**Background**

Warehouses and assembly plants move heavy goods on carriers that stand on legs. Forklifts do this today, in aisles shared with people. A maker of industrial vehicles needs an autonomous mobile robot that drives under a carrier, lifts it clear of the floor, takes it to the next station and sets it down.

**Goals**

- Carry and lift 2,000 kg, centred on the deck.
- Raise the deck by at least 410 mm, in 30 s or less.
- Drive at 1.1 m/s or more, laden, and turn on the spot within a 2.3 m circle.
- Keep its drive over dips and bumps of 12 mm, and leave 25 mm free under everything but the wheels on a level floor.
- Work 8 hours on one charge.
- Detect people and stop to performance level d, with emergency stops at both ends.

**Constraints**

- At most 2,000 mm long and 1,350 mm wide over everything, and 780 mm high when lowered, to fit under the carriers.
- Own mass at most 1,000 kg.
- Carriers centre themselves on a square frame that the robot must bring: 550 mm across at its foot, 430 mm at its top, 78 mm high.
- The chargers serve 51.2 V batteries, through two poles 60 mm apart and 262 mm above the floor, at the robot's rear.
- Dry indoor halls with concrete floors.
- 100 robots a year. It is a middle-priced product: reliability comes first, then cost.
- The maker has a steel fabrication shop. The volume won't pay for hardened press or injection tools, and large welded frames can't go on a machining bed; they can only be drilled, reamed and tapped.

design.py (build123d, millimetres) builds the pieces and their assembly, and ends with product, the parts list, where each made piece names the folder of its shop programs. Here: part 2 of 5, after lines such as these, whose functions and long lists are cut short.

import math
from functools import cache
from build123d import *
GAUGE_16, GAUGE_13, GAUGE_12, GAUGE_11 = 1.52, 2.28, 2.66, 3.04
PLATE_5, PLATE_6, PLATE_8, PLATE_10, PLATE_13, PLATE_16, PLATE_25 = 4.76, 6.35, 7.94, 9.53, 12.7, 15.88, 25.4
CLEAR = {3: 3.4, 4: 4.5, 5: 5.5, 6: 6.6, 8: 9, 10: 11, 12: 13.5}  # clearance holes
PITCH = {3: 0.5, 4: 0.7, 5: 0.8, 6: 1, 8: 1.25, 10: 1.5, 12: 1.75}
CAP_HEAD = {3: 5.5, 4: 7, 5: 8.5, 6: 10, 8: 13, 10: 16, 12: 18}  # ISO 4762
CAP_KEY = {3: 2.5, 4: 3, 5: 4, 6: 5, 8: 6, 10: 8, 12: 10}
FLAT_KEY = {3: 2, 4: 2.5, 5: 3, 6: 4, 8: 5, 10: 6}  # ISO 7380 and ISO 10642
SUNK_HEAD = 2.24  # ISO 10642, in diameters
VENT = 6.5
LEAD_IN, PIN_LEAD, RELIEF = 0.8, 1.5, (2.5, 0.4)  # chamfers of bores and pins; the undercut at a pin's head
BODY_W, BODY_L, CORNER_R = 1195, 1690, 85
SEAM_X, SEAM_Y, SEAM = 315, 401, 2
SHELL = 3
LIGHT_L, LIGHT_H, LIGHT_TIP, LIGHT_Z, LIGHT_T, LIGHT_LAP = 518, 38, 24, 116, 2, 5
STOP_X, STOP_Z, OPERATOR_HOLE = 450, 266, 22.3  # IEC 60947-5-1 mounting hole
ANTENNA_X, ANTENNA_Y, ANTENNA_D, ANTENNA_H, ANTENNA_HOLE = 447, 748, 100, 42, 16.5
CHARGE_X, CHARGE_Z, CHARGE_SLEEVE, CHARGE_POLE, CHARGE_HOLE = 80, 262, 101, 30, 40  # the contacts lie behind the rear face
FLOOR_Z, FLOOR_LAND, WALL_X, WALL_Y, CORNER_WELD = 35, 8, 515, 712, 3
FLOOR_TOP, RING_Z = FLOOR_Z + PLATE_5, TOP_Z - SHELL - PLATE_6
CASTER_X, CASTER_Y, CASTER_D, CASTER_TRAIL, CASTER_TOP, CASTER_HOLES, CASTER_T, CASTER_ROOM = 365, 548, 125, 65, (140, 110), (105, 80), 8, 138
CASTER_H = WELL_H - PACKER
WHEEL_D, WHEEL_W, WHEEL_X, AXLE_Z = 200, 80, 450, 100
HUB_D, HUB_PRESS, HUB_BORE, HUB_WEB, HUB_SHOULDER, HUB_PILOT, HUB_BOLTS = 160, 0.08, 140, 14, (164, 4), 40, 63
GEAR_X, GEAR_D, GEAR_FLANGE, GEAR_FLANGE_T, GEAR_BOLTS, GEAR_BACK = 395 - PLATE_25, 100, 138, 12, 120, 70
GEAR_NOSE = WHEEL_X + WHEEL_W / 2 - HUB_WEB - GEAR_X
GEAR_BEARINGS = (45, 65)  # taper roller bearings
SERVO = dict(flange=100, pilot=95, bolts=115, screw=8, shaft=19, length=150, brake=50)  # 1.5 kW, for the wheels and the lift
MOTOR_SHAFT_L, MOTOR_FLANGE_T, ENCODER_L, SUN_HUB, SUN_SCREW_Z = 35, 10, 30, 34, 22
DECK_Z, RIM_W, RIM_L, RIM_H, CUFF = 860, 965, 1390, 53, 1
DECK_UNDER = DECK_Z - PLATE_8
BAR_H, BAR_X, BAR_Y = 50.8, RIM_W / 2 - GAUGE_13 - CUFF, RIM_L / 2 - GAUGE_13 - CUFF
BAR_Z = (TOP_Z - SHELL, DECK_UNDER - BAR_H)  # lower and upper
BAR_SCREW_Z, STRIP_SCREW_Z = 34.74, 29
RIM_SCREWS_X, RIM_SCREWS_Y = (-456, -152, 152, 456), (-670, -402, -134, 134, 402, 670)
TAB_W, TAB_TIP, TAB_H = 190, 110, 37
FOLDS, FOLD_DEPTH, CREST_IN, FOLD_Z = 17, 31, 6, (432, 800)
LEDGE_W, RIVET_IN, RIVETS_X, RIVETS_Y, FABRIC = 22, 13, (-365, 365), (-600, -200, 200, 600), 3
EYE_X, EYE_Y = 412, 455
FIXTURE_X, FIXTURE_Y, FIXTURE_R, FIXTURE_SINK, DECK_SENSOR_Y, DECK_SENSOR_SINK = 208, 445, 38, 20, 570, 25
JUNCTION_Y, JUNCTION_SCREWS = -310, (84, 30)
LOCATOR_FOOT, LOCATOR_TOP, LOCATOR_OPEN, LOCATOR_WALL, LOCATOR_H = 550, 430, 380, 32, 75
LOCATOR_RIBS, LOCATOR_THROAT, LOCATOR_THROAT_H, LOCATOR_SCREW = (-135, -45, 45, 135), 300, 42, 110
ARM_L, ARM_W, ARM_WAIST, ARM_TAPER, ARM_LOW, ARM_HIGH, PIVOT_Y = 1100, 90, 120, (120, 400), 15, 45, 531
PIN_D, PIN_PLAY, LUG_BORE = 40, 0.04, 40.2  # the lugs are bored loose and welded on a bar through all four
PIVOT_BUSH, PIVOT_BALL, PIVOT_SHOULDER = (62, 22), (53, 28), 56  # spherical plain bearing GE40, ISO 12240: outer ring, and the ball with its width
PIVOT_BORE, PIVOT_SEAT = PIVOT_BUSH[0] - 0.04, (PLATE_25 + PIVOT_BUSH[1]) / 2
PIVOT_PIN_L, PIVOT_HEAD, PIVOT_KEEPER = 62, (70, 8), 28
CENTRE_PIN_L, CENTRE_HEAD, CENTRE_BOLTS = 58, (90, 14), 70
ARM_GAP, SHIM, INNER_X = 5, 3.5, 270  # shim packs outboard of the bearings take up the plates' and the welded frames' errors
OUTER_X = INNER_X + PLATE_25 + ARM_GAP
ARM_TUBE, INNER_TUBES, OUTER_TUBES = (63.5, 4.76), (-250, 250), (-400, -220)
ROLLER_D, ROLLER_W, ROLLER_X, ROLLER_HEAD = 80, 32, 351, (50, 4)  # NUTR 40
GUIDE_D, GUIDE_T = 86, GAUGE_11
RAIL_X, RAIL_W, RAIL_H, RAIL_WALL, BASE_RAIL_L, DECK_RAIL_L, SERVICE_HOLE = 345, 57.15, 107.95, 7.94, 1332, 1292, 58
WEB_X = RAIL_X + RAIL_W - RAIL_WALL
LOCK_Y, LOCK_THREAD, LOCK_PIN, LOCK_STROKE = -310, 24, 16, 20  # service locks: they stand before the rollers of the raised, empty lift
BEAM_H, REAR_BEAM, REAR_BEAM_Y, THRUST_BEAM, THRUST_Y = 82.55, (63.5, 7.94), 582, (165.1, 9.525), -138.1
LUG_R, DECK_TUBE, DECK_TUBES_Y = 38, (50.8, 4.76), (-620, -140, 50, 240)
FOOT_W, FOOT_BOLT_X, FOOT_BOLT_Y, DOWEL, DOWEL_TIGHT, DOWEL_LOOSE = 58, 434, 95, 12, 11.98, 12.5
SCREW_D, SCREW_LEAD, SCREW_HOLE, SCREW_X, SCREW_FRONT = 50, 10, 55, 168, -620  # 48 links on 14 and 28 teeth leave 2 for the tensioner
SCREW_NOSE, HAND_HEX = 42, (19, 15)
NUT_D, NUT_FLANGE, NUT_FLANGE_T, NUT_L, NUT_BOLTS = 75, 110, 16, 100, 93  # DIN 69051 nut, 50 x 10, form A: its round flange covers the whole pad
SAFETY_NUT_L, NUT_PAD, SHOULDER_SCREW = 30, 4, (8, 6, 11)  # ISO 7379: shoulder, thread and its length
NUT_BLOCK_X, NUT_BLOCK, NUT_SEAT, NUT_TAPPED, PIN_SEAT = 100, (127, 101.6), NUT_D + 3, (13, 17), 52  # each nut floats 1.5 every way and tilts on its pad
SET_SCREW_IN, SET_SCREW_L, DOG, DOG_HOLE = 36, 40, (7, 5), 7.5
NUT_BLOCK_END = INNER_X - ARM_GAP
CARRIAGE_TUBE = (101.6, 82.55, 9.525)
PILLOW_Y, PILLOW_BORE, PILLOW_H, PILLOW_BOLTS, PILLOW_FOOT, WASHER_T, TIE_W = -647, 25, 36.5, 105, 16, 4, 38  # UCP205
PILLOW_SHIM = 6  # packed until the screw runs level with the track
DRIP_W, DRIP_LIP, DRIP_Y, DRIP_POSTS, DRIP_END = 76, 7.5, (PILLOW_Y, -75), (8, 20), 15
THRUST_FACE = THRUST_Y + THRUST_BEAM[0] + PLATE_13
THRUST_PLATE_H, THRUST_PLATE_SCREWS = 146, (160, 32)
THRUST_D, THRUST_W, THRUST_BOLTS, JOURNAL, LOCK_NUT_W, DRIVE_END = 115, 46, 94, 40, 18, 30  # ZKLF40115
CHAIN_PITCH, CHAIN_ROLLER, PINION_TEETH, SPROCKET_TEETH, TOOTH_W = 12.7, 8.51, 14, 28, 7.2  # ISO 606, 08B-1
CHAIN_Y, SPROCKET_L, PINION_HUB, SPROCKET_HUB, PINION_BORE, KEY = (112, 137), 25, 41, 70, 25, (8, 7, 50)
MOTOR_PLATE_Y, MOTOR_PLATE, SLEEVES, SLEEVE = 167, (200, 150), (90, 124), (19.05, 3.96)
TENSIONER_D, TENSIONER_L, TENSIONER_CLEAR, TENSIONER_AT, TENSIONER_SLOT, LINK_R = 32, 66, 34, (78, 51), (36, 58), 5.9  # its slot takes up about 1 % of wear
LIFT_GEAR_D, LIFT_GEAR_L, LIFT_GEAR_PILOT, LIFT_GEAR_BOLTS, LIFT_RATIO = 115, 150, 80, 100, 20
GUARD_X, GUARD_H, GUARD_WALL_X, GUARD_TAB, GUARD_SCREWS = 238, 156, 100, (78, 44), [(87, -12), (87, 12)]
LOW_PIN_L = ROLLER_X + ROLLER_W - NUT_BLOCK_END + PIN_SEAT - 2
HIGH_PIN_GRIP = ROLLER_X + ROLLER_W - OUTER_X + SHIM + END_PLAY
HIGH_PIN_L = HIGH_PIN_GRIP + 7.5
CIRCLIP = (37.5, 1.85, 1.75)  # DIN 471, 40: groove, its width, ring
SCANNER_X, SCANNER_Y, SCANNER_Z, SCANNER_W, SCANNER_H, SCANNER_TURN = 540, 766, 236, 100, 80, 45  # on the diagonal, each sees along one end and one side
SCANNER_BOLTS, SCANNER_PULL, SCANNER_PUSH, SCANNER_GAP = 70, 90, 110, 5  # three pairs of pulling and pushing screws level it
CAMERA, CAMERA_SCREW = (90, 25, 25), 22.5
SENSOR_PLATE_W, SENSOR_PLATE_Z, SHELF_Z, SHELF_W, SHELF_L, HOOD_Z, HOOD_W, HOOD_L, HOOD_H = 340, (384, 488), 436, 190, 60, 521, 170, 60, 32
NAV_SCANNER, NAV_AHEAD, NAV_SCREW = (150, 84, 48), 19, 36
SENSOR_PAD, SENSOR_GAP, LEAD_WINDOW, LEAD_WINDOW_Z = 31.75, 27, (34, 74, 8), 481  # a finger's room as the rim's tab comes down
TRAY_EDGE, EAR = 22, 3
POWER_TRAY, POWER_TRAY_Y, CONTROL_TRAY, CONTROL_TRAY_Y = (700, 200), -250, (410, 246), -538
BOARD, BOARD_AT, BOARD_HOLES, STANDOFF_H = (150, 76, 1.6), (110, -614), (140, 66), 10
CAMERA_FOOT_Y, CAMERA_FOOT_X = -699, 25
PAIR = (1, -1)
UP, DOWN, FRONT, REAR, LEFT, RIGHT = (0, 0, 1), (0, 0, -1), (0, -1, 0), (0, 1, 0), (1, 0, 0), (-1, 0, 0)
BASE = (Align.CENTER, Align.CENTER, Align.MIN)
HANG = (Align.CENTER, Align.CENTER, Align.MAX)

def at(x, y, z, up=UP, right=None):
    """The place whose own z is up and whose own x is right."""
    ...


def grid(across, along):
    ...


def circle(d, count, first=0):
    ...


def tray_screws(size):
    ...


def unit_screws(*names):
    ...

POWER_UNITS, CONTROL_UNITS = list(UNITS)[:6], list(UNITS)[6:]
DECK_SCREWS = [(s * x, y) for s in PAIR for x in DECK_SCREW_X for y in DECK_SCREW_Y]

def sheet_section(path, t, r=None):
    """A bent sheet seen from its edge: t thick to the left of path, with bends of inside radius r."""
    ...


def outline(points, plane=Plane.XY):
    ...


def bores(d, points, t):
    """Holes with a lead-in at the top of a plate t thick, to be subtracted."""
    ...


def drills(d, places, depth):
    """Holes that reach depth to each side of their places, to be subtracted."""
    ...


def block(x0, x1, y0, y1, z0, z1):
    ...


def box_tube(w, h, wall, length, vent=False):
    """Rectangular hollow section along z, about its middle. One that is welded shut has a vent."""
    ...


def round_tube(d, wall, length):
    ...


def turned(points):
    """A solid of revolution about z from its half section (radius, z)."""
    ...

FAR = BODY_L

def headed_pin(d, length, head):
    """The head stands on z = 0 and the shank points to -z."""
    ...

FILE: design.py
def make_thrust_plate():
    """Faced on both sides and screwed to the beam. Each bearing is centred on its running screw before it is drawn tight."""
    with BuildPart() as plate:
        with BuildSketch():
            RectangleRounded(2 * SCREW_X + THRUST_D + 10, THRUST_PLATE_H, 20)
            with Locations(*[(s * SCREW_X, 0) for s in PAIR]):
                Circle(32, mode=Mode.SUBTRACT)
                with Locations(*circle(THRUST_BOLTS, 6)):
                    Circle(8 / 2, mode=Mode.SUBTRACT)
            with Locations(*grid(*SLEEVES)):
                Circle(10 / 2, mode=Mode.SUBTRACT)
            with Locations(*grid(*THRUST_PLATE_SCREWS)):
                Circle(CLEAR[10] / 2, mode=Mode.SUBTRACT)
        extrude(amount=PLATE_13)
    return plate.part


def make_front_tie():
    with BuildPart() as tie:
        with BuildSketch():
            Rectangle(2 * RAIL_X, TIE_W)
            with Locations(*[(s * SCREW_X + k * PILLOW_BOLTS / 2, 0) for s in PAIR for k in PAIR]):
                Circle(10 / 2, mode=Mode.SUBTRACT)
            with GridLocations(2 * SCREW_X, 0, 2, 1):
                Circle(5 / 2, mode=Mode.SUBTRACT)
        extrude(amount=-PLATE_10)
    return tie.part


def make_drip_tray():
    """Hangs under a ball screw and keeps its grease from the electrics; the inside of its floor is on z = 0."""
    half, (front, rear) = DRIP_W / 2 - GAUGE_16, DRIP_Y
    with BuildPart() as pan:
        extrude(Plane.XZ.offset(DRIP_END - front) * sheet_section([(half, DRIP_LIP), (half, 0), (-half, 0), (-half, DRIP_LIP)], GAUGE_16), amount=rear - front + 2 * DRIP_END, dir=REAR)
        add(drills(CLEAR[5], [Pos(0, y) for y in DRIP_Y], 5), mode=Mode.SUBTRACT)
    return pan.part


def make_pivot_lug():
    with BuildPart() as lug:
        with BuildSketch():
            Circle(LUG_R)
            Rectangle(REAR_BEAM_Y - PIVOT_Y, 2 * LUG_R, align=(Align.MIN, Align.CENTER))
            Circle(LUG_BORE / 2, mode=Mode.SUBTRACT)
            with Locations(*[(0, s * PIVOT_KEEPER) for s in PAIR]):
                Circle(6 / 2, mode=Mode.SUBTRACT)
        extrude(amount=PLATE_13)
    return lug.part


def make_deck_tube():
    """Notched at both ends, it passes under the rails' top flanges and is welded to them and to the webs."""
    w, wall = DECK_TUBE
    with BuildPart() as tube:
        add(box_tube(w, w, wall, 2 * WEB_X))
        add([block(-w, w, w / 2 - RAIL_WALL, w, *ends) for ends in ((-FAR, -RAIL_X), (RAIL_X, FAR))], mode=Mode.SUBTRACT)
    return tube.part


def scissor_arm(seats, pins=()):
    """Along x about its middle, with seats for bearings and bores for pins at those half lengths; the top face looks outboard."""
    waist, taper = ARM_TAPER
    upper = [(taper, ARM_W / 2), (waist, ARM_WAIST / 2), (-waist, ARM_WAIST / 2), (-taper, ARM_W / 2)]
    with BuildPart() as arm:
        with BuildSketch():
            SlotCenterToCenter(ARM_L, ARM_W)
            Polygon(*upper, *[(-x, -y) for x, y in upper], align=None)
        extrude(amount=PLATE_25)
        spots = [(k * ARM_L / 2, 0) for k in seats]
        with Locations(*spots):
            Hole(PIVOT_SHOULDER / 2)
        add([Pos(0, 0, PLATE_25 - PIVOT_SEAT) * b for b in bores(PIVOT_BORE, spots, PIVOT_SEAT)], mode=Mode.SUBTRACT)
        for k in pins:
            add(bores(PIN_D, [(k * ARM_L / 2, 0)], PLATE_25), mode=Mode.SUBTRACT)
    return arm.part


def make_inner_arm():
    return scissor_arm(seats=(-1, 0, 1))


def make_outer_arm():
    with BuildPart() as arm:
        add(scissor_arm(seats=[1], pins=(-1, 0)))
        with Locations(*[(*p, PLATE_25) for p in circle(CENTRE_BOLTS, 6)]):
            Hole(10 / 2)
    return arm.part


def arm_tube(length):
    with BuildPart() as tube:
        add(round_tube(*ARM_TUBE, length))
        add(drills(VENT, [at(0, -ARM_TUBE[0] / 2, length / 2, FRONT)], 2 * ARM_TUBE[1]), mode=Mode.SUBTRACT)
    return tube.part


def make_inner_tube():
    return arm_tube(2 * INNER_X)


def make_outer_tube():
    return arm_tube(2 * OUTER_X)


def make_pivot_pin():
    with BuildPart() as pin:
        add(headed_pin(PIN_D, PIVOT_PIN_L, PIVOT_HEAD))
        with Locations(*[(0, s * PIVOT_KEEPER, PIVOT_HEAD[1]) for s in PAIR]):
            Hole(CLEAR[6] / 2)
    return pin.part


def make_centre_pin():
    """Its bolted flange hands the overhung load's moment to the outer arm's face."""
    with BuildPart() as pin:
        add(headed_pin(PIN_D, CENTRE_PIN_L, CENTRE_HEAD))
        with Locations(*[(*p, CENTRE_HEAD[1]) for p in circle(CENTRE_BOLTS, 6)]):
            Hole(CLEAR[10] / 2)
    return pin.part


DOG_Z = NUT_BLOCK_END - SET_SCREW_IN - ROLLER_X - ROLLER_W


def make_carriage_pin():
    """The dog of a set screw stands in its cross hole, and keeps it from turning and from walking out."""
    with BuildPart() as pin:
        add(headed_pin(PIN_D, LOW_PIN_L, ROLLER_HEAD))
        add(drills(DOG_HOLE, [at(0, 0, DOG_Z, LEFT)], PIN_D), mode=Mode.SUBTRACT)
    return pin.part


def make_roller_pin():
    with BuildPart() as pin:
        add(headed_pin(PIN_D, HIGH_PIN_L, ROLLER_HEAD))
        with BuildSketch(Plane.XY.offset(-HIGH_PIN_GRIP)):
            Circle(PIN_D)
            Circle(CIRCLIP[0] / 2, mode=Mode.SUBTRACT)
        extrude(amount=-CIRCLIP[1], mode=Mode.SUBTRACT)
    return pin.part


CARRIAGE_SPACER_L = ROLLER_X - GUIDE_T - OUTER_X
ROLLER_SPACER_L = CARRIAGE_SPACER_L - PLATE_25
SPACER = (50.8, 4.76)


def make_carriage_spacer():
    return round_tube(*SPACER, CARRIAGE_SPACER_L)


def make_roller_spacer():
    return round_tube(*SPACER, ROLLER_SPACER_L)


def make_guide_washer():
    """Stands beside a roller and runs along the track's edge, so that no side load reaches the ball nuts."""
    with BuildPart() as washer:
        with BuildSketch():
            Circle(GUIDE_D / 2)
            Circle(PIN_D / 2 + 0.15, mode=Mode.SUBTRACT)
        extrude(amount=GUIDE_T)
    return washer.part


def make_nut_block():
    """About the ball nut, whose pad lies on the top face; the carriage pin sits in the +x end."""
    deep, high = NUT_BLOCK
    end, top = NUT_BLOCK_END - SCREW_X, deep / 2
    with BuildPart() as holder:
        add(block(NUT_BLOCK_X - SCREW_X, end, -high / 2, high / 2, -top, top))
        add([Pos(0, 0, -top) * b for b in bores(NUT_SEAT, [(0, 0)], deep)], mode=Mode.SUBTRACT)
        add([at(end - PIN_SEAT, 0, 0, LEFT) * b for b in bores(PIN_D, [(0, 0)], PIN_SEAT)], mode=Mode.SUBTRACT)
        with Locations(*[(x, y, top) for x, y in circle(NUT_BOLTS, 4, 45)]):
            Hole(6 / 2, NUT_TAPPED[0])
            Hole((6 - PITCH[6]) / 2, NUT_TAPPED[1])
        with Locations((end - SET_SCREW_IN, 0, top)):
            Hole(10 / 2, top)
    return holder.part


def make_nut_pad():
    """Bearing pad between a ball nut's flange and its block. It lets the nut tilt and shift, and evens the load on the two screws."""
    with BuildPart() as pad:
        with BuildSketch():
            Circle(NUT_FLANGE / 2)
            Rectangle(NUT_FLANGE, NUT_BLOCK[1], mode=Mode.INTERSECT)
            Circle(NUT_SEAT / 2, mode=Mode.SUBTRACT)
            with Locations(*circle(NUT_BOLTS, 4, 45)):
                Circle(SHOULDER_SCREW[0] / 2 + 0.15, mode=Mode.SUBTRACT)
        extrude(amount=NUT_PAD)
    return pad.part


def make_carriage_tube():
    return box_tube(*CARRIAGE_TUBE, 2 * NUT_BLOCK_X, vent=True)


def make_motor_plate():
    with BuildPart() as plate:
        with BuildSketch():
            RectangleRounded(*MOTOR_PLATE, 15)
            with Locations(*grid(*SLEEVES)):
                Circle(CLEAR[10] / 2, mode=Mode.SUBTRACT)
            with Locations(*circle(LIFT_GEAR_BOLTS, 4, 45)):
                Circle(CLEAR[8] / 2, mode=Mode.SUBTRACT)
            with Locations(*[(s * x, y) for s in PAIR for x, y in GUARD_SCREWS]):
                Circle(5 / 2, mode=Mode.SUBTRACT)
            with Locations(*[(s * TENSIONER_AT[0], s * sum(TENSIONER_SLOT) / 2) for s in PAIR]):
                SlotCenterToCenter(TENSIONER_SLOT[1] - TENSIONER_SLOT[0], CLEAR[10], rotation=90, mode=Mode.SUBTRACT)
        extrude(amount=PLATE_10)
        add(bores(LIFT_GEAR_PILOT, [(0, 0)], PLATE_10), mode=Mode.SUBTRACT)
    return plate.part


def make_chain_tensioner():
    """A round shoe on a chain's slack strand, screwed fast in a slot of the motor plate."""
    r = TENSIONER_D / 2
    return turned([(CLEAR[10] / 2, 0), (r, 0), (r, TENSIONER_L - PIN_LEAD), (r - PIN_LEAD, TENSIONER_L), (10 / 2, TENSIONER_L), (10 / 2, TENSIONER_CLEAR), (CLEAR[10] / 2, TENSIONER_CLEAR)])


def make_chain_guard():
    """Half a case round the chains. Its back lies on the motor plate, on z = 0, and its three sides reach to the thrust plate."""
    t, half, deep = GAUGE_16, GUARD_H / 2, MOTOR_PLATE_Y + PLATE_10 - THRUST_FACE - 1
    tab_x, tab_w = GUARD_TAB
    with BuildPart() as guard:
        extrude(Plane.YZ.offset(0.5) * sheet_section([(-half, -deep), (-half, 0), (half, 0), (half, -deep)], t), amount=GUARD_X - 2 * t, dir=LEFT)
        extrude(Plane.XZ * sheet_section([(GUARD_WALL_X, 0), (GUARD_X, 0), (GUARD_X, -deep)], t), amount=half - 2 * t, both=True)
        add(block(0, GUARD_WALL_X, -GUARD_H, GUARD_H, -3 * t, t), mode=Mode.SUBTRACT)
        add(block(tab_x, GUARD_WALL_X, -tab_w / 2, tab_w / 2, 0, t))
        add(drills(CLEAR[5], [Pos(*p) for p in GUARD_SCREWS], 2 * t), mode=Mode.SUBTRACT)
    return guard.part


def make_motor_sleeve():
    return round_tube(*SLEEVE, MOTOR_PLATE_Y - THRUST_FACE)


def make_charge_sleeve():
    return round_tube(*SLEEVE, CHARGE_SLEEVE)


# Deck and rims

def make_deck_plate():
    with BuildPart() as deck:
        Box(2 * (BAR_X + CUFF), 2 * (BAR_Y + CUFF), PLATE_8, align=HANG)
        with Locations(*DECK_SCREWS, *[(x, JUNCTION_Y + y) for x, y in grid(*JUNCTION_SCREWS)]):
            CounterSinkHole(CLEAR[6] / 2, SUNK_HEAD * 6 / 2, counter_sink_angle=90)
        with Locations(*grid(2 * FIXTURE_X, 2 * FIXTURE_Y)):
            with Locations(*circle(2 * FIXTURE_R, 4)):
                CounterSinkHole(CLEAR[10] / 2, FIXTURE_SINK / 2, counter_sink_angle=90)  # for a user's fixtures
        with Locations(*grid(2 * EYE_X, 2 * EYE_Y)):
            Hole(12 / 2)
        with Locations(*grid(2 * LOCATOR_SCREW, 2 * LOCATOR_SCREW)):
            Hole(8 / 2)
        with Locations(*[(0, s * DECK_SENSOR_Y) for s in PAIR]):
            CounterSinkHole(18 / 2, DECK_SENSOR_SINK / 2, counter_sink_angle=90)  # M18 x 1
    return deck.part


def rim_strip(length, screws, tab=False):
    with BuildPart() as strip:
        with BuildSketch():
            Rectangle(length, RIM_H, align=(Align.CENTER, Align.MIN))
            if tab:
                Polygon((-TAB_W / 2, 0), (-TAB_TIP / 2, -TAB_H), (TAB_TIP / 2, -TAB_H), (TAB_W / 2, 0), align=None)
            with Locations(*[(x, STRIP_SCREW_Z) for x in screws]):
                Circle(CLEAR[5] / 2, mode=Mode.SUBTRACT)
        extrude(amount=GAUGE_13)
    return strip.part


def make_side_strip():
    return rim_strip(RIM_L - 2 * GAUGE_13 - 0.6, RIM_SCREWS_Y)


def make_end_strip():
    return rim_strip(RIM_W, RIM_SCREWS_X)


def make_tab_strip():
    return rim_strip(RIM_W, RIM_SCREWS_X, tab=True)


def make_locator_plate():
    """It ends half a sheet's thickness inside the walls' outer faces, which leaves a step for the weld; that is ground flush."""
    with BuildPart() as plate:
        with BuildSketch():
            RectangleRounded(LOCATOR_FOOT - GAUGE_11, LOCATOR_FOOT - GAUGE_11, 4)
            with Locations(*grid(2 * LOCATOR_SCREW, 2 * LOCATOR_SCREW)):
                Circle(CLEAR[8] / 2, mode=Mode.SUBTRACT)
        extrude(amount=GAUGE_11)
    return plate.part


LOCATOR_SLOPE = math.atan2(LOCATOR_H - LOCATOR_WALL, (LOCATOR_FOOT - LOCATOR_TOP) / 2)
LOCATOR_INSIDE = [(LOCATOR_FOOT / 2 - GAUGE_11, 0), (LOCATOR_FOOT / 2 - GAUGE_11, LOCATOR_WALL - GAUGE_11 * math.tan(math.pi / 4 - LOCATOR_SLOPE / 2)),
                  (LOCATOR_TOP / 2 - GAUGE_11 * math.tan(LOCATOR_SLOPE / 2), LOCATOR_H - GAUGE_11), (LOCATOR_OPEN / 2, LOCATOR_H - GAUGE_11)]


@cache
def make_locator_side():
    """Along x at +y. Its ends are cut square to the sheet along the mitre, which leaves a vee for the weld."""
    with BuildLine(Plane.YZ) as inside:
        FilletPolyline(*LOCATOR_INSIDE, radius=GAUGE_11)
    runs = inside.edges().sort_by(lambda e: (round(e.center().Z, 3), -e.center().Y))
    halves = [LOCATOR_INSIDE[0][0], *(runs[k].bounding_box().min.Y for k in (1, 3)), LOCATOR_INSIDE[-1][0]]
    with BuildPart() as side:
        for k, run in enumerate(runs):
            a, b = sorted((run @ 0, run @ 1), key=lambda p: (round(p.Z, 3), -p.Y))
            first, last = Vector(halves[(k + 1) // 2] - 0.1, 0, 0), Vector(halves[k // 2 + 1] - 0.1, 0, 0)
            if k % 2:
                out = (a - run.arc_center).normalized() * GAUGE_11
                revolve(outline([a - first, a + first, a + first + out, a - first + out]), Axis(run.arc_center, LEFT), math.degrees(run.length / GAUGE_11))
            else:
                extrude(outline([a - first, a + first, b + last, b - last]), amount=GAUGE_11, dir=(b - a).cross(Vector(LEFT)).normalized())
    return side.part


def make_locator_half():
    with BuildPart() as half:
        add(make_locator_side())
        split(bisect_by=Plane.YZ.offset(SEAM / 2))
    return half.part


def make_locator_other_half():
    with BuildPart() as half:
        add(make_locator_half())
        mirror(about=Plane.YZ, mode=Mode.REPLACE)
    return half.part


def make_locator_rib():
    with BuildPart() as rib:
        with BuildSketch() as shape:
            Polygon(*LOCATOR_INSIDE, (LOCATOR_THROAT / 2, LOCATOR_THROAT_H), (LOCATOR_THROAT / 2, 0), align=None)
            chamfer([shape.vertices().sort_by_distance((*p, 0))[0] for p in LOCATOR_INSIDE[:3]], 6)
        extrude(amount=GAUGE_11 / 2, both=True)
    return rib.part


def make_locator_throat():
    """One of four strips that join the ribs' feet; each butts on the next."""
    with BuildPart() as strip:
        Box(LOCATOR_THROAT - PLATE_6, LOCATOR_THROAT_H, PLATE_6, align=BASE)
    return strip.part


# Brackets and trays

def make_sensor_plate():
    """Its own y is the height above the ground."""
    (low, high), half, neck = SENSOR_PLATE_Z, SENSOR_PLATE_W / 2, HOOD_W / 2 + 6
    right = [(half, low), (half, high), (neck, high), (neck, HOOD_Z + 5)]
    with BuildPart() as plate:
        with BuildSketch():
            Polygon(*right, *[(-x, z) for x, z in right[::-1]], align=None)
            fillet(vertices(), 4)
            with Locations((0, LEAD_WINDOW_Z)):
                RectangleRounded(*LEAD_WINDOW, mode=Mode.SUBTRACT)
            with Locations(*[(x, BAR_Z[0] + BAR_SCREW_Z) for x in RIM_SCREWS_X[1:3]]):
                Circle(CLEAR[5] / 2, mode=Mode.SUBTRACT)
        extrude(amount=GAUGE_11)
    return plate.part


def make_sensor_pad():
    with BuildPart() as pad:
        Box(SENSOR_PAD, SENSOR_PAD, SENSOR_GAP, align=BASE)
        with Locations((0, 0, SENSOR_GAP)):
            Hole(CLEAR[5] / 2)
    return pad.part


def channel_bracket(w, length, leg):
    """A sheet with its top on y = 0 and both edges folded down, reaching from z = 0 to length."""
    with BuildPart() as bracket:
        extrude(sheet_section([(w / 2, -leg), (w / 2, 0), (-w / 2, 0), (-w / 2, -leg)], GAUGE_12), amount=length, dir=UP)
    return bracket.part


def make_sensor_shelf():
    with BuildPart() as shelf:
        add(channel_bracket(SHELF_W, SHELF_L, 44))
        extrude(outline([(-44, 25), (-18, SHELF_L), (-44, SHELF_L)], Plane.YZ), amount=SHELF_W, both=True, mode=Mode.SUBTRACT)
        add(drills(CLEAR[5], [at(s * NAV_SCREW, 0, NAV_AHEAD, FRONT) for s in PAIR], 5), mode=Mode.SUBTRACT)
    return shelf.part


def make_camera_hood():
    with BuildPart() as hood:
        add(channel_bracket(HOOD_W, HOOD_L, HOOD_H))
        add(drills(CLEAR[3], [at(s * CAMERA_SCREW, 0, HOOD_L - CAMERA[1] / 2, FRONT) for s in PAIR], 5), mode=Mode.SUBTRACT)
    return hood.part


def make_scanner_bracket():
    """Welded round the chassis' corner, over the scanner. The origin is on the scanner's axis."""
    x, y = WALL_X - SCANNER_X, SCANNER_Y - WALL_Y
    edge = SCANNER_BOLTS / 2 + 9
    with BuildPart() as bracket:
        with BuildSketch():
            Polygon((x - 40, y), (x - 40, 16), (-20, -edge), (18, -edge), (edge, -18), (edge, 20), (0, y + 32), (x, y + 32), (x, y), align=None)
            with Locations(*circle(SCANNER_BOLTS, 3, SCANNER_TURN + SCANNER_PULL)):
                Circle(CLEAR[5] / 2, mode=Mode.SUBTRACT)
            with Locations(*circle(SCANNER_BOLTS, 3, SCANNER_TURN + SCANNER_PUSH)):
                Circle(5 / 2, mode=Mode.SUBTRACT)
        extrude(amount=PLATE_6)
    return bracket.part


def make_camera_bracket():
    """The origin is on the floor, between its two screws."""
    riser, top, nose = -WALL_Y - 12 - CAMERA_FOOT_Y, LIGHT_Z - CAMERA[2] / 2 - FLOOR_TOP - GAUGE_12, SHELL + 2 - BODY_L / 2 - CAMERA_FOOT_Y
    with BuildPart() as bracket:
        extrude(Plane.YZ * sheet_section([(nose, top), (riser, top), (riser, 0), (10, 0)], GAUGE_12), amount=38, both=True)
        add(drills(CLEAR[4], [Pos(s * CAMERA_FOOT_X, 0) for s in PAIR], 5), mode=Mode.SUBTRACT)
        add(drills(CLEAR[3], [Pos(s * CAMERA_SCREW, nose - 2 + CAMERA[1] / 2, top) for s in PAIR], 5), mode=Mode.SUBTRACT)
    return bracket.part


def tray(size, tapped):
    """An aluminium plate that lies flat on the floor and passes the units' heat into it; tapped: (thread, x, y)."""
    with BuildPart() as plate:
        with BuildSketch():
            RectangleRounded(size[0], size[1] + 2 * TRAY_EDGE, 8)
            for d, x, y in tapped + [(CLEAR[4], *p) for p in tray_screws(size)]:
                with Locations((x, y)):
                    Circle(d / 2, mode=Mode.SUBTRACT)
        extrude(amount=PLATE_6)
    return plate.part


def make_power_tray():
    return tray(POWER_TRAY, [(4, x, y - POWER_TRAY_Y) for x, y in unit_screws(*POWER_UNITS)])


def make_control_tray():
    board = [(3, BOARD_AT[0] + x, BOARD_AT[1] + y - CONTROL_TRAY_Y) for x, y in grid(*BOARD_HOLES)]
    return tray(CONTROL_TRAY, [(4, x, y - CONTROL_TRAY_Y) for x, y in unit_screws(*CONTROL_UNITS)] + board)


def make_power_board():
    with BuildPart() as board:
        with BuildSketch():
            Rectangle(*BOARD[:2])
            with Locations(*grid(*BOARD_HOLES)):
                Circle(3.2 / 2, mode=Mode.SUBTRACT)
        extrude(amount=BOARD[2])
    return board.part


# Standard parts

def socket(key, top, depth):
    return Solid.extrude(outline(circle(key / math.cos(math.pi / 6), 6), Plane.XY.offset(top)), (0, 0, -depth))


def shank(d, length):
    return [(0, -length), (d / 2 - 0.5, -length), (d / 2, 0.5 - length)]


@cache
def cap_screw(d, length):
    r = CAP_HEAD[d] / 2
    return turned([*shank(d, length), (d / 2, 0), (r, 0), (r, 0.9 * d), (r - 0.1 * d, d), (0, d)]) - socket(CAP_KEY[d], d, 0.55 * d)


@cache
def button_screw(d, length):
    r, high = {6: 5.25, 8: 7, 10: 8.75}.get(d, 0.95 * d), 0.55 * d
    with BuildPart() as screw:
        with BuildSketch(Plane.XZ):
            with BuildLine():
                Polyline((0.45 * d, high), (0, high), *shank(d, length), (d / 2, 0), (r, 0), (r, 0.08 * d))
                RadiusArc((0.45 * d, high), (r, 0.08 * d), d)
            make_face()
        revolve(axis=Axis.Z)
        add(socket(FLAT_KEY[d], high, 0.45 * d), mode=Mode.SUBTRACT)
    return screw.part


@cache
def sunk_screw(d, length):
    r = SUNK_HEAD * d / 2
    return turned([*shank(d, length), (d / 2, d / 2 - r), (r, 0), (0, 0)]) - socket(FLAT_KEY[d], 0, 0.4 * d)


@cache
def set_screw(d, length):
    return turned([*shank(d, length), (d / 2, 0), (0, 0)]) - socket(d / 2, 0, 0.4 * d)


def make_dog_screw():  # ISO 4028, M10
    (d, long), end = DOG, -SET_SCREW_L
    return turned([(0, end - long), (d / 2, end - long), (d / 2, end), *shank(10, SET_SCREW_L)[1:], (10 / 2, 0), (0, 0)]) - socket(5, 0, 4)


def make_shoulder_screw():  # ISO 7379
    (shoulder, d, long), grip = SHOULDER_SCREW, NUT_FLANGE_T + NUT_PAD
    return turned([*shank(d, grip + long), (d / 2, -grip), (shoulder / 2, -grip), (shoulder / 2, 0), (6.5, 0), (6.5, 5), (6, 5.5), (0, 5.5)]) - socket(4, 5.5, 3.3)


def hex_nut(d, flats, high, sides=6):
    with BuildPart() as nut:
        with BuildSketch():
            RegularPolygon(flats / 2, sides, major_radius=False)
            Circle(d / 2, mode=Mode.SUBTRACT)
        extrude(amount=high)
    return nut.part


def ring(outside, bore, z0, z1):
    return turned([(bore / 2, z0), (outside / 2, z0), (outside / 2, z1), (bore / 2, z1)])


def flanged_bush(bore, size):
    outside, length, flange, wall = size
    return turned([(bore / 2, wall), (flange / 2, wall), (flange / 2, 0), (outside / 2, 0), (outside / 2, wall + 1 - length), (outside / 2 - 0.4, wall - length), (bore / 2, wall - length)])


def make_dowel():
    r = DOWEL / 2
    return turned([(0, 0), (r - 1, 0), (r, 1.2), (r, 22.8), (r - 1, 24), (0, 24)])


def make_circlip():
    groove, _, t = CIRCLIP
    with BuildPart() as clip:
        with BuildSketch():
            with Locations((0, 0.8)):
                Circle(groove / 2 + 3.6)
            with Locations((0, -groove / 2 - 2)):
                RectangleRounded(16, 7.5, 2)
                with GridLocations(10.6, 0, 2, 1):
                    Circle(1.25, mode=Mode.SUBTRACT)
                Rectangle(5.6, 12, mode=Mode.SUBTRACT)
            Circle(groove / 2, mode=Mode.SUBTRACT)
        extrude(amount=t)
    return clip.part


def make_eye_bolt():  # DIN 580, M12
    with BuildPart() as bolt:
        add(turned([*shank(12, 20.5), (6, 0), (15, 0), (15, 4.5), (3.4, 10), (0, 10)]))
        with Locations(at(0, 0, 26, FRONT)):
            Torus(21, 6)
    return bolt.part


def standoff(d, flats, high, stud, deep):
    with BuildPart() as post:
        with BuildSketch():
            RegularPolygon(flats / 2, 6, major_radius=False)
        extrude(amount=high)
        Cylinder(d / 2, stud, align=HANG)
        with Locations((0, 0, high)):
            Hole(d / 2, deep)
    return post.part


def make_hole_plug():
    """Pushed into a fixture hole from below, until the hole is used."""
    stem = CLEAR[10] / 2 + 0.2
    return turned([(0, -1.5), (7, -1.5), (7, 0), (stem, 0), (stem, 2.8), (stem - 0.6, 3.4), (0, 3.4)])


def stuck_strip(size):
    with BuildPart() as strip:
        Box(*size, align=BASE)
    return strip.part


# Bought running gear

CASTER_AXLE = (0, CASTER_TRAIL, CASTER_D / 2 - CASTER_H)
CASTER_LEG, CASTER_WHEEL_W = 16, 45


def make_caster_top():
    with BuildPart() as top:
        with BuildSketch():
            RectangleRounded(*CASTER_TOP, 12)
            with Locations(*grid(*CASTER_HOLES)):
                Circle(CLEAR[10] / 2, mode=Mode.SUBTRACT)
        extrude(amount=-CASTER_T)
        add(turned([(0, -CASTER_T), (43, -CASTER_T), (43, -16), (12, -16), (12, -21), (20, -21), (20, -26), (0, -26)]))  # race and kingpin
    return top.part


def make_caster_fork():
    _, trail, axle = CASTER_AXLE
    reach = CASTER_LEG / 2 + CASTER_WHEEL_W + 0.6
    with BuildPart() as fork:
        add(turned([(12.05, -16.05), (43, -16.05), (43, -31), (0, -31), (0, -26.3), (20.3, -26.3), (20.3, -20.95), (12.05, -20.95)]))
        extrude(outline([(-38, -30), (38, -30), (trail + 24, axle + 8), (trail + 12, axle - 22), (trail - 20, axle - 16)], Plane.YZ), amount=CASTER_LEG / 2, both=True)
        add(at(*CASTER_AXLE, LEFT) * turned([(0, -reach - 2), (15, -reach - 2), (15, -reach), (10, -reach), (10, reach), (15, reach), (15, reach + 2), (0, reach + 2)]))
    return fork.part


def make_caster_wheel():
    r, w = CASTER_D / 2, CASTER_WHEEL_W
    return turned([(10.03, 0), (r - 3, 0), (r, 3), (r, w - 3), (r - 3, w), (r - 16, w), (r - 20, w - 8), (28, w - 8), (24, w), (10.03, w)])


def make_tyre():
    with BuildPart() as tyre:
        add(ring(WHEEL_D, HUB_D, -WHEEL_W, 0))
        chamfer(tyre.edges().filter_by(GeomType.CIRCLE).sort_by(SortBy.RADIUS)[:2], LEAD_IN)
        fillet(tyre.edges().filter_by(GeomType.CIRCLE).sort_by(SortBy.RADIUS)[-2:], 6)
    return tyre.part


def motor_stator(flange, pilot, bolts, screw, shaft, length, **_):
    """The flange's face is on z = 0 and the sockets are on +y."""
    with BuildPart() as stator:
        with BuildSketch():
            RectangleRounded(flange, flange, 5)
            with Locations(*circle(bolts, 4, 45)):
                Circle(CLEAR[screw] / 2, mode=Mode.SUBTRACT)
        extrude(amount=-MOTOR_FLANGE_T)
        with BuildSketch():
            RegularPolygon(flange / 2 - 1, 8, major_radius=False, rotation=22.5)
        extrude(amount=-length)
        Cylinder(pilot / 2 - 0.02, 3, align=BASE)
        add(block(-14, 14, 0, flange / 2 + 14, 8 - length, 40 - length))  # keyed socket for power and brake
        add(turned([(0, 4), (shaft / 2 + 0.05, 4), (shaft / 2 + 0.05, -18), (0.28 * flange + 0.5, -18), (0.28 * flange + 0.5, 18 - length), (6.05, 18 - length), (6.05, -length), (0, -length)]), mode=Mode.SUBTRACT)
    return stator.part


def motor_rotor(flange, shaft, length, brake, **_):
    core, disc, tail = 0.28 * flange, -length - brake / 2, -length - brake - ENCODER_L / 2
    with BuildPart() as rotor:
        add(turned([(0, MOTOR_SHAFT_L), (shaft / 2 - 1, MOTOR_SHAFT_L), (shaft / 2, MOTOR_SHAFT_L - 1), (shaft / 2, -18.2), (core, -18.2), (core, 18.2 - length), (6, 18.2 - length),
                    (6, disc + 3), (core, disc + 3), (core, disc - 3), (6, disc - 3), (6, tail), (0, tail)]))
        add(block(0, shaft / 2 + 2.5, -3, 3, 9, MOTOR_SHAFT_L - 2))  # key, 6 x 6
    return rotor.part


def motor_brake(flange, length, brake, **_):
    out, room, disc = flange / 2 - 2, 0.28 * flange + 1, -length - brake / 2
    return turned([(6.3, -length), (out, -length), (out, -length - brake), (6.3, -length - brake), (6.3, disc - 3.3), (room, disc - 3.3), (room, disc + 3.3), (6.3, disc + 3.3)])


def motor_encoder(length, brake, **_):
    face = -length - brake
    with BuildPart() as encoder:
        add(turned([(6.3, face), (29, face), (29, face - ENCODER_L + 3), (26, face - ENCODER_L), (0, face - ENCODER_L), (0, face - 18), (6.3, face - 18)]))
        add(block(-9, 9, 20, 40, face - 24, face - 6))  # keyed socket
    return encoder.part


def sun_screw(back):
    return at(SUN_HUB / 2, 0, back + SUN_SCREW_Z, LEFT)


def gear_sun(back):
    """The input of a planetary gearbox whose motor face is at z = back."""
    with BuildPart() as sun:
        add(turned([(9.5, back + 6), (SUN_HUB / 2, back + 6), (SUN_HUB / 2, back + 45), (8, back + 45), (8, back + 85), (0, back + 85), (0, back + 37), (9.5, back + 37)]))
        add(block(0, 12.3, -3, 3, back, back + 37), mode=Mode.SUBTRACT)
        add(drills(5, [sun_screw(back)], SUN_HUB / 2), mode=Mode.SUBTRACT)
    return sun.part


def gear_room(back, front, pilot):
    """The room inside a gearbox's case, from the motor's pilot to the output, with the way to the input's set screw."""
    hub = SUN_HUB / 2 + 0.3
    room = turned([(0, back), (pilot / 2, back), (pilot / 2, back + 4), (hub, back + 4), (hub, back + 46), (38, back + 46), (38, front), (0, front)])
    return room + drills(9, [sun_screw(back) * Pos(0, 0, 20)], 30)

def make_wheel_gear_case():
    """Its flange lies on the swing arm's inboard face, z = 0, and its nose reaches through the arm into the hub."""
    nose, r = GEAR_NOSE - 14, GEAR_D / 2 - 0.02
    with BuildPart() as case:
        add(turned([(0, -GEAR_BACK), (r - 1, -GEAR_BACK), (r - 1, -GEAR_FLANGE_T), (GEAR_FLANGE / 2, -GEAR_FLANGE_T), (GEAR_FLANGE / 2, 0), (r, 0), (r, nose - 1), (r - 1, nose), (0, nose)]))
        with BuildSketch(Plane.XY.offset(-GEAR_BACK)):
            RectangleRounded(SERVO["flange"], SERVO["flange"], 5)
        extrude(amount=16)
        add(gear_room(-GEAR_BACK, GEAR_NOSE, SERVO["pilot"]), mode=Mode.SUBTRACT)
        add(ring(86, 10, *GEAR_BEARINGS), mode=Mode.SUBTRACT)
        add(drills(8, [Pos(*p) for p in circle(GEAR_BOLTS, 6)], GEAR_FLANGE_T + 1), mode=Mode.SUBTRACT)
        add(drills(8, [Pos(*p, -GEAR_BACK) for p in circle(SERVO["bolts"], 4, 45)], 14), mode=Mode.SUBTRACT)
    return case.part


def make_wheel_gear_output():
    tip, face, pilot = 46.3 - GEAR_BACK, GEAR_NOSE, HUB_PILOT / 2 - 0.02
    start, end = GEAR_BEARINGS[0] + 0.05, GEAR_BEARINGS[1] - 0.05
    with BuildPart() as output:
        add(turned([(8.3, tip), (37.95, tip), (37.95, start), (42.9, start), (42.9, end), (37.95, end), (37.95, face - 13.7), (44, face - 13.7), (44, face), (pilot, face),
                    (pilot, face + 5), (pilot - 1, face + 6), (0, face + 6), (0, 86 - GEAR_BACK), (8.3, 86 - GEAR_BACK)]))
        with Locations(*[(*p, face) for p in circle(HUB_BOLTS, 6)]):
            Hole(8 / 2, 15)
    return output.part


def make_lift_gear_case():
    """The output face is on z = 0, the motor toward -z."""
    with BuildPart() as case:
        Cylinder(LIFT_GEAR_D / 2, LIFT_GEAR_L - 30, align=HANG)
        with BuildSketch(Plane.XY.offset(-LIFT_GEAR_L)):
            RectangleRounded(SERVO["flange"], SERVO["flange"], 5)
        extrude(amount=30)
        Cylinder(LIFT_GEAR_PILOT / 2 - 0.02, 4, align=BASE)
        add(gear_room(-LIFT_GEAR_L, -20, SERVO["pilot"]), mode=Mode.SUBTRACT)
        Cylinder(35.1 / 2, 50, mode=Mode.SUBTRACT)
        add(drills(8, [Pos(*p) for p in circle(LIFT_GEAR_BOLTS, 4, 45)], 19), mode=Mode.SUBTRACT)
        add(drills(8, [Pos(*p, -LIFT_GEAR_L) for p in circle(SERVO["bolts"], 4, 45)], 14), mode=Mode.SUBTRACT)
    return case.part


def make_lift_gear_output():
    face = MOTOR_PLATE_Y + PLATE_10
    tip, shoulder, end = 46.3 - LIFT_GEAR_L, face - CHAIN_Y[1] + TOOTH_W / 2 - SPROCKET_L, face - CHAIN_Y[0] + TOOTH_W / 2
    with BuildPart() as output:
        add(turned([(8.3, tip), (37.95, tip), (37.95, -20.1), (17.5, -20.1), (17.5, shoulder), (PINION_BORE / 2, shoulder), (PINION_BORE / 2, end - 1), (PINION_BORE / 2 - 1, end),
                    (0, end), (0, 86 - LIFT_GEAR_L), (8.3, 86 - LIFT_GEAR_L)]))
        add(block(0, PINION_BORE / 2 + 3, -KEY[0] / 2, KEY[0] / 2, shoulder + 2, end - 2))
    return output.part


KEY_Z = CHAIN_Y[0] - 2 + KEY[2] / 2 - THRUST_FACE


def make_key():  # DIN 6885 A
    with BuildPart() as key:
        with BuildSketch():
            SlotOverall(KEY[2], KEY[0])
        extrude(amount=KEY[1])
    return key.part


def make_ball_screw():
    """Its shoulder bears on the thrust bearing at z = 0. A wrench reaches the hexagon through the front wall's window."""
    front, thread, end = SCREW_FRONT - THRUST_FACE, THRUST_W + LOCK_NUT_W + 3, MOTOR_PLATE_Y - 2 - THRUST_FACE
    r, nose = DRIVE_END / 2, PILLOW_BORE / 2
    with BuildPart() as screw:
        add(turned([(0, front - SCREW_NOSE), (nose - 1, front - SCREW_NOSE), (nose, front - SCREW_NOSE + 1), (nose, front), (SCREW_D / 2, front), (SCREW_D / 2, 0), (JOURNAL / 2, 0), (JOURNAL / 2, thread), (r, thread), (r, end - 1), (r - 1, end), (0, end)]))
        add(at(r - 4, 0, KEY_Z, LEFT, UP) * make_key(), mode=Mode.SUBTRACT)
        add(socket(HAND_HEX[0], front - SCREW_NOSE, HAND_HEX[1]))
    return screw.part


def make_ball_nut():
    with BuildPart() as nut:
        with BuildSketch():
            Circle(NUT_FLANGE / 2)
            with Locations(*[p for first in (-45, -15, 15, 45) for p in circle(NUT_BOLTS, 2, first)]):  # the load presses the flange home, so four of the eight are used
                Circle(CLEAR[10] / 2, mode=Mode.SUBTRACT)
        extrude(amount=-NUT_FLANGE_T)
        Cylinder(NUT_D / 2, NUT_L - NUT_FLANGE_T, align=BASE)
        Cylinder(SCREW_D / 2, 2 * NUT_L, mode=Mode.SUBTRACT)
    return nut.part


def make_safety_nut():
    """Fast to the ball nut. Its plain thread runs free in the screw's, and takes the load if the balls are lost; that play is drawn as a clear bore"""
    return ring(NUT_D, SCREW_D + 1, NUT_L - NUT_FLANGE_T, NUT_L - NUT_FLANGE_T + SAFETY_NUT_L)


def make_thrust_outer():
    with BuildPart() as outer:
        add(turned([(29.1, 0), (THRUST_D / 2, 0), (THRUST_D / 2, THRUST_W), (29.1, THRUST_W), (29.1, 30), (34, 26), (34, 20), (29.1, 16)]))
        add(drills(CLEAR[8], [Pos(*p) for p in circle(THRUST_BOLTS, 12)], THRUST_W + 1), mode=Mode.SUBTRACT)  # the load presses the ring home, so every second is used
    return outer.part


def make_thrust_inner():
    return turned([(JOURNAL / 2, 0), (29, 0), (29, 16.1), (33.9, 20.1), (33.9, 25.9), (29, 29.9), (29, THRUST_W), (JOURNAL / 2, THRUST_W)])


def make_lock_nut():
    with BuildPart() as nut:
        add(ring(57, JOURNAL, 0, LOCK_NUT_W))
        with PolarLocations(57 / 2, 4):
            Box(5, 6, 2 * LOCK_NUT_W + 2, mode=Mode.SUBTRACT)
    return nut.part


def make_pillow_housing():
    """About the shaft, with its foot toward +y."""
    with BuildPart() as housing:
        Cylinder(34.5, 26)
        add(block(-70, 70, PILLOW_H - PILLOW_FOOT, PILLOW_H, -19, 19))
        add(block(-34.5, 34.5, 0, PILLOW_H, -13, 13))
        add(turned([(0, -30), (21, -30), (21, -6), (23, -4), (23, 4), (21, 6), (21, 30), (0, 30)]), mode=Mode.SUBTRACT)
        with BuildSketch(Plane.XZ.offset(-PILLOW_H)):
            with GridLocations(PILLOW_BOLTS, 0, 2, 1):
                SlotOverall(19, 13)
        extrude(amount=PILLOW_FOOT, mode=Mode.SUBTRACT)
    return housing.part


def make_pillow_insert():
    return turned([(PILLOW_BORE / 2, -14.3), (20.9, -14.3), (20.9, -5.9), (22.9, -3.9), (22.9, 3.9), (20.9, 5.9), (20.9, 14.3), (17, 14.3), (17, 19.8), (PILLOW_BORE / 2, 19.8)])


def make_pillow_shim():
    with BuildPart() as pack:
        with BuildSketch():
            Rectangle(140, TIE_W)
            with GridLocations(PILLOW_BOLTS, 0, 2, 1):
                SlotOverall(19, 13, mode=Mode.SUBTRACT)
        extrude(amount=PILLOW_SHIM)
    return pack.part


def make_pivot_bush():
    with BuildPart() as bush:
        Cylinder(PIVOT_BUSH[0] / 2, PIVOT_BUSH[1])
        chamfer(bush.edges().filter_by(GeomType.CIRCLE), LEAD_IN)
        Sphere(PIVOT_BALL[0] / 2 + 0.03, mode=Mode.SUBTRACT)
    return bush.part


def make_pivot_ball():
    d, wide = PIVOT_BALL
    with BuildPart() as ball:
        Sphere(d / 2)
        Cylinder(d, wide, mode=Mode.INTERSECT)
        Cylinder(PIN_D / 2, d, mode=Mode.SUBTRACT)
    return ball.part


LOCK_BARREL = 36


def make_lock_body():
    """Its collar bears on the rail's web at z = 0."""
    with BuildPart() as body:
        add(turned([(0, -RAIL_WALL), (LOCK_THREAD / 2, -RAIL_WALL), (LOCK_THREAD / 2, 0), (11, 0), (11, LOCK_BARREL), (0, LOCK_BARREL)]))
        add(hex_nut(LOCK_PIN, 27, 8))
        Hole(LOCK_PIN / 2 + 0.03)
    return body.part


def make_lock_plunger():
    """Drawn back in its rest position."""
    r, knob = LOCK_PIN / 2, LOCK_BARREL + LOCK_STROKE
    return turned([(0, -RAIL_WALL), (r - 1, -RAIL_WALL), (r, 1 - RAIL_WALL), (r, knob), (11, knob), (11, knob + 10), (15, knob + 13), (15, knob + 18), (13, knob + 20), (0, knob + 20)])


def make_roller_outer():
    r, w = ROLLER_D / 2, ROLLER_W
    return turned([(29.1, 1), (r - 1, 1), (r, 2), (r, w - 2), (r - 1, w - 1), (29.1, w - 1), (29.1, w - 4.1), (26.05, w - 4.1), (26.05, 4.1), (29.1, 4.1)])


def make_roller_inner():
    w = ROLLER_W
    return turned([(PIN_D / 2, 0), (29, 0), (29, 4), (26, 4), (26, w - 4), (29, w - 4), (29, w), (PIN_D / 2, w)])


def pitch_radius(teeth):
    return CHAIN_PITCH / 2 / math.sin(math.pi / teeth)


def sprocket(teeth, bore, hub):
    """The teeth are centred on z = 0; a gap, the keyway and the set screw are toward +x."""
    r, seat = pitch_radius(teeth), 0.52 * CHAIN_ROLLER
    with BuildPart() as wheel:
        with BuildSketch(Plane.XY.offset(-TOOTH_W / 2)):
            Circle(r + 2.6)
            with PolarLocations(r, teeth):
                Circle(seat, mode=Mode.SUBTRACT)
                Polygon((-0.5 * seat, -0.86 * seat), (4, -seat - 3), (4, seat + 3), (-0.5 * seat, 0.86 * seat), align=None, mode=Mode.SUBTRACT)
        extrude(amount=TOOTH_W)
        with Locations((0, 0, -TOOTH_W / 2)):
            Cylinder(hub / 2, SPROCKET_L, align=BASE)
        Cylinder(bore / 2, 2 * SPROCKET_L, mode=Mode.SUBTRACT)
        add(block(0, bore / 2 + 3.3, -KEY[0] / 2, KEY[0] / 2, -SPROCKET_L, SPROCKET_L), mode=Mode.SUBTRACT)
        add(drills(6, [at(hub / 2, 0, SPROCKET_L / 2, LEFT)], hub / 2), mode=Mode.SUBTRACT)
    return wheel.part


def make_chain():
    """Round the pinion at the origin and the sprocket at +x, with the slack strand pressed in at +y. The pins of each strand are spread evenly"""
    small, large = pitch_radius(PINION_TEETH), pitch_radius(SPROCKET_TEETH)
    lean = math.degrees(math.asin((large - small) / SCREW_X))
    pinion = [Vector(-small, 0).rotate(Axis.Z, k * 360 / PINION_TEETH) for k in range(-3, 4)]
    wheel = [Vector(SCREW_X, 0) + Vector(large, 0).rotate(Axis.Z, k * 360 / SPROCKET_TEETH) for k in range(-8, 10)]
    pressed = Vector(TENSIONER_AT) - Vector(0, TENSIONER_D / 2 + LINK_R).rotate(Axis.Z, lean)

    def strand(start, end, links):
        return [start + (end - start) * k / links for k in range(1, links)]

    pins = [*pinion, *strand(pinion[-1], wheel[0], 13), *wheel, *strand(wheel[-1], pressed, 5), pressed, *strand(pressed, pinion[0], 7)]
    with BuildPart() as chain:
        with BuildSketch(Plane.XY.offset(3.9), Plane.XY.offset(-7.2)):
            with Locations(*[Location((p + q) / 2, (0, 0, math.degrees(math.atan2((q - p).Y, (q - p).X)))) for p, q in zip(pins, pins[1:] + pins[:1])]):
                Rectangle(CHAIN_PITCH, 8.8)
            with Locations(*pins):
                Circle(LINK_R)
        extrude(amount=3.3)
        with Locations(*pins):
            Cylinder(CHAIN_ROLLER / 2, 8)
    return chain.part


# Bought bellows, sensors, controls and electrics

def make_bellows():
    """Seventeen folds of coated fabric, riveted to the ledges of two cuffs."""
    def section(inset, z, corner):
        x, y = RIM_W / 2 - inset, RIM_L / 2 - inset
        quarter = [(x, y - corner), (x - corner, y)]
        return Wire.make_polygon([(sx * a, sy * b, z) for sx, sy in ((1, 1), (-1, 1), (-1, -1), (1, -1)) for a, b in quarter[::sx * sy]])

    (z0, z1), cuff = FOLD_Z, GAUGE_13
    rows = [(CREST_IN + FOLD_DEPTH * (k % 2), z0 + (z1 - z0) * k / (2 * FOLDS), 2 if k % 2 else 12) for k in range(1, 2 * FOLDS)]
    outside = [(cuff, BAR_Z[0] + SHELL, 0.3), (cuff, z0, 0.3), (LEDGE_W, z0, 0.3), *rows, (LEDGE_W, z1, 0.3), (cuff, z1, 0.3), (cuff, DECK_UNDER, 0.3)]
    inside = [(cuff + CUFF, BAR_Z[0], 0.01), *[(a, z0 - CUFF, 0.01) for a in (cuff + CUFF, LEDGE_W + FABRIC)], *[(a + FABRIC, z, c) for a, z, c in rows],
              *[(a, z1 + CUFF, 0.01) for a in (LEDGE_W + FABRIC, cuff + CUFF)], (cuff + CUFF, DECK_Z, 0.01)]
    with BuildPart() as bellows:
        add(Solid.make_loft([section(*r) for r in outside], ruled=True))
        add(Solid.make_loft([section(*r) for r in inside], ruled=True), mode=Mode.SUBTRACT)
        add(drills(CLEAR[5], [p for z in BAR_Z for p in rim_screws(z)], 5), mode=Mode.SUBTRACT)
    return bellows.part


def make_bellows_rivet():
    """The head that shows on the lower cuff's ledge."""
    with BuildPart() as head:
        Cylinder(10 / 2, 3, align=BASE)
        fillet(head.edges().group_by(Axis.Z)[-1], 2.5)
    return head.part


def make_scanner():
    """It hangs from its mounting face, z = 0, with the optics in the slot; the middle of its field is toward -y."""
    r, body = SCANNER_W / 2, 42
    with BuildPart() as scanner:
        with BuildSketch():
            Rectangle(SCANNER_W, r, align=(Align.CENTER, Align.MIN))
            fillet(vertices().group_by(Axis.Y)[-1], 8)
            Circle(r)
        extrude(amount=-body)
        add(turned([(0, -body), (r - 4, -body), (r - 12, 4 - SCANNER_H), (r - 12, -SCANNER_H), (0, -SCANNER_H)]))
        with Locations(*circle(SCANNER_BOLTS, 3, SCANNER_PULL)):
            Hole(5 / 2, 12)
    return scanner.part


def make_navigation_scanner():
    """It stands on z = 0 and looks toward -y; the origin is between its screws."""
    w, deep, high = NAV_SCANNER
    with BuildPart() as scanner:
        with BuildSketch():
            RectangleRounded(w, 36, 4)
        extrude(amount=high)
        with BuildSketch() as optics:
            Circle(deep / 2 + 6)
            split(bisect_by=Plane.XZ)
        extrude(amount=high - 16)
        add(block(-w / 2 + 12, w / 2 - 12, -deep / 2, 0, high - 16, high))
        add(block(0, 12, 18, 32, 14, 32))  # socket
        add(drills(5, [Pos(s * NAV_SCREW, 0) for s in PAIR], 10), mode=Mode.SUBTRACT)
    return scanner.part


def make_camera_body():
    """It looks along z from its face on z = 0; the screws go into its -y side."""
    w, deep, high = CAMERA
    with BuildPart() as body:
        with BuildSketch():
            SlotOverall(w, high)
        extrude(amount=-deep)
        with BuildSketch():
            SlotOverall(w - 7, high - 7)
        extrude(amount=-2, mode=Mode.SUBTRACT)
        add(drills(3, [at(s * CAMERA_SCREW, -high / 2, -deep / 2, FRONT) for s in PAIR], 5), mode=Mode.SUBTRACT)
    return body.part


def make_camera_glass():
    with BuildPart() as glass:
        with BuildSketch():
            SlotOverall(CAMERA[0] - 7, CAMERA[2] - 7)
        extrude(amount=-2)
        with Locations((-30, 0), (-12, 0), (15, 0), (30, 0)):
            Hole(4, 0.8)
    return glass.part


def make_antenna():
    with BuildPart() as puck:
        Cylinder(ANTENNA_D / 2, ANTENNA_H, align=BASE)
        fillet(puck.edges().group_by(Axis.Z)[-1], 16)
        Cylinder(16 / 2, 14, align=HANG)
    return puck.part


def proximity_switch(d, proud):
    """A threaded barrel whose lock nut bears on z = 0; its face stands proud beyond that, toward -z."""
    with BuildPart() as switch:
        add(turned([(0, -proud), (d / 2, -proud), (d / 2, 22), (d / 2 - 2, 22), (d / 2 - 2, 30), (0, 30)]))
        add(hex_nut(d - 1, 1.35 * d, 4))
    return switch.part


def operator_body(collar, deep):
    """A 22 mm panel operator, its collar seated on z = 0."""
    return turned([(0, -deep), (10, -deep), (10, -16), (11, -16), (11, 0), (14.5, 0), (14.5, collar - 1), (13.5, collar), (0, collar)])


BUTTON_COLLAR, STOP_COLLAR, LEGEND_T = 9, 24, 1.5


def make_button_cap():
    with BuildPart() as cap:
        add(turned([(0, BUTTON_COLLAR), (12.5, BUTTON_COLLAR), (12.5, BUTTON_COLLAR + 5), (0, BUTTON_COLLAR + 5)]))
        fillet(cap.edges().group_by(Axis.Z)[-1], 2)
    return cap.part


def make_selector_knob():
    with BuildPart() as knob:
        add(make_button_cap())
        with BuildSketch(Plane.XY.offset(BUTTON_COLLAR + 1)):
            SlotOverall(26, 7, rotation=60)
        extrude(amount=17)
    return knob.part


def make_port():
    with BuildPart() as port:
        add(operator_body(6, 24))
        add(turned([(0, 6), (16, 6), (16, 13), (14, 15), (0, 15)]))  # rubber cap
        add(block(-4, 4, 0, 21, 7, 12))
    return port.part


def make_legend():
    with BuildPart() as plate:
        with BuildSketch():
            Circle(14.5)
            with Locations((0, 19)):
                RectangleRounded(29, 38, 2)
            Circle(OPERATOR_HOLE / 2, mode=Mode.SUBTRACT)
        extrude(amount=LEGEND_T)
    return plate.part


def make_stop_body():
    with BuildPart() as body:
        add(operator_body(STOP_COLLAR, 47))
        with Locations((0, 0, STOP_COLLAR)):
            Hole(9.1, 14)
    return body.part


def make_stop_head():
    with BuildPart() as head:
        add(turned([(0, STOP_COLLAR - 9), (9, STOP_COLLAR - 9), (9, 32), (16, 32), (20, 38), (20, 54), (0, 54)]))
        fillet(head.edges().group_by(Axis.Z)[-1], 7)
    return head.part
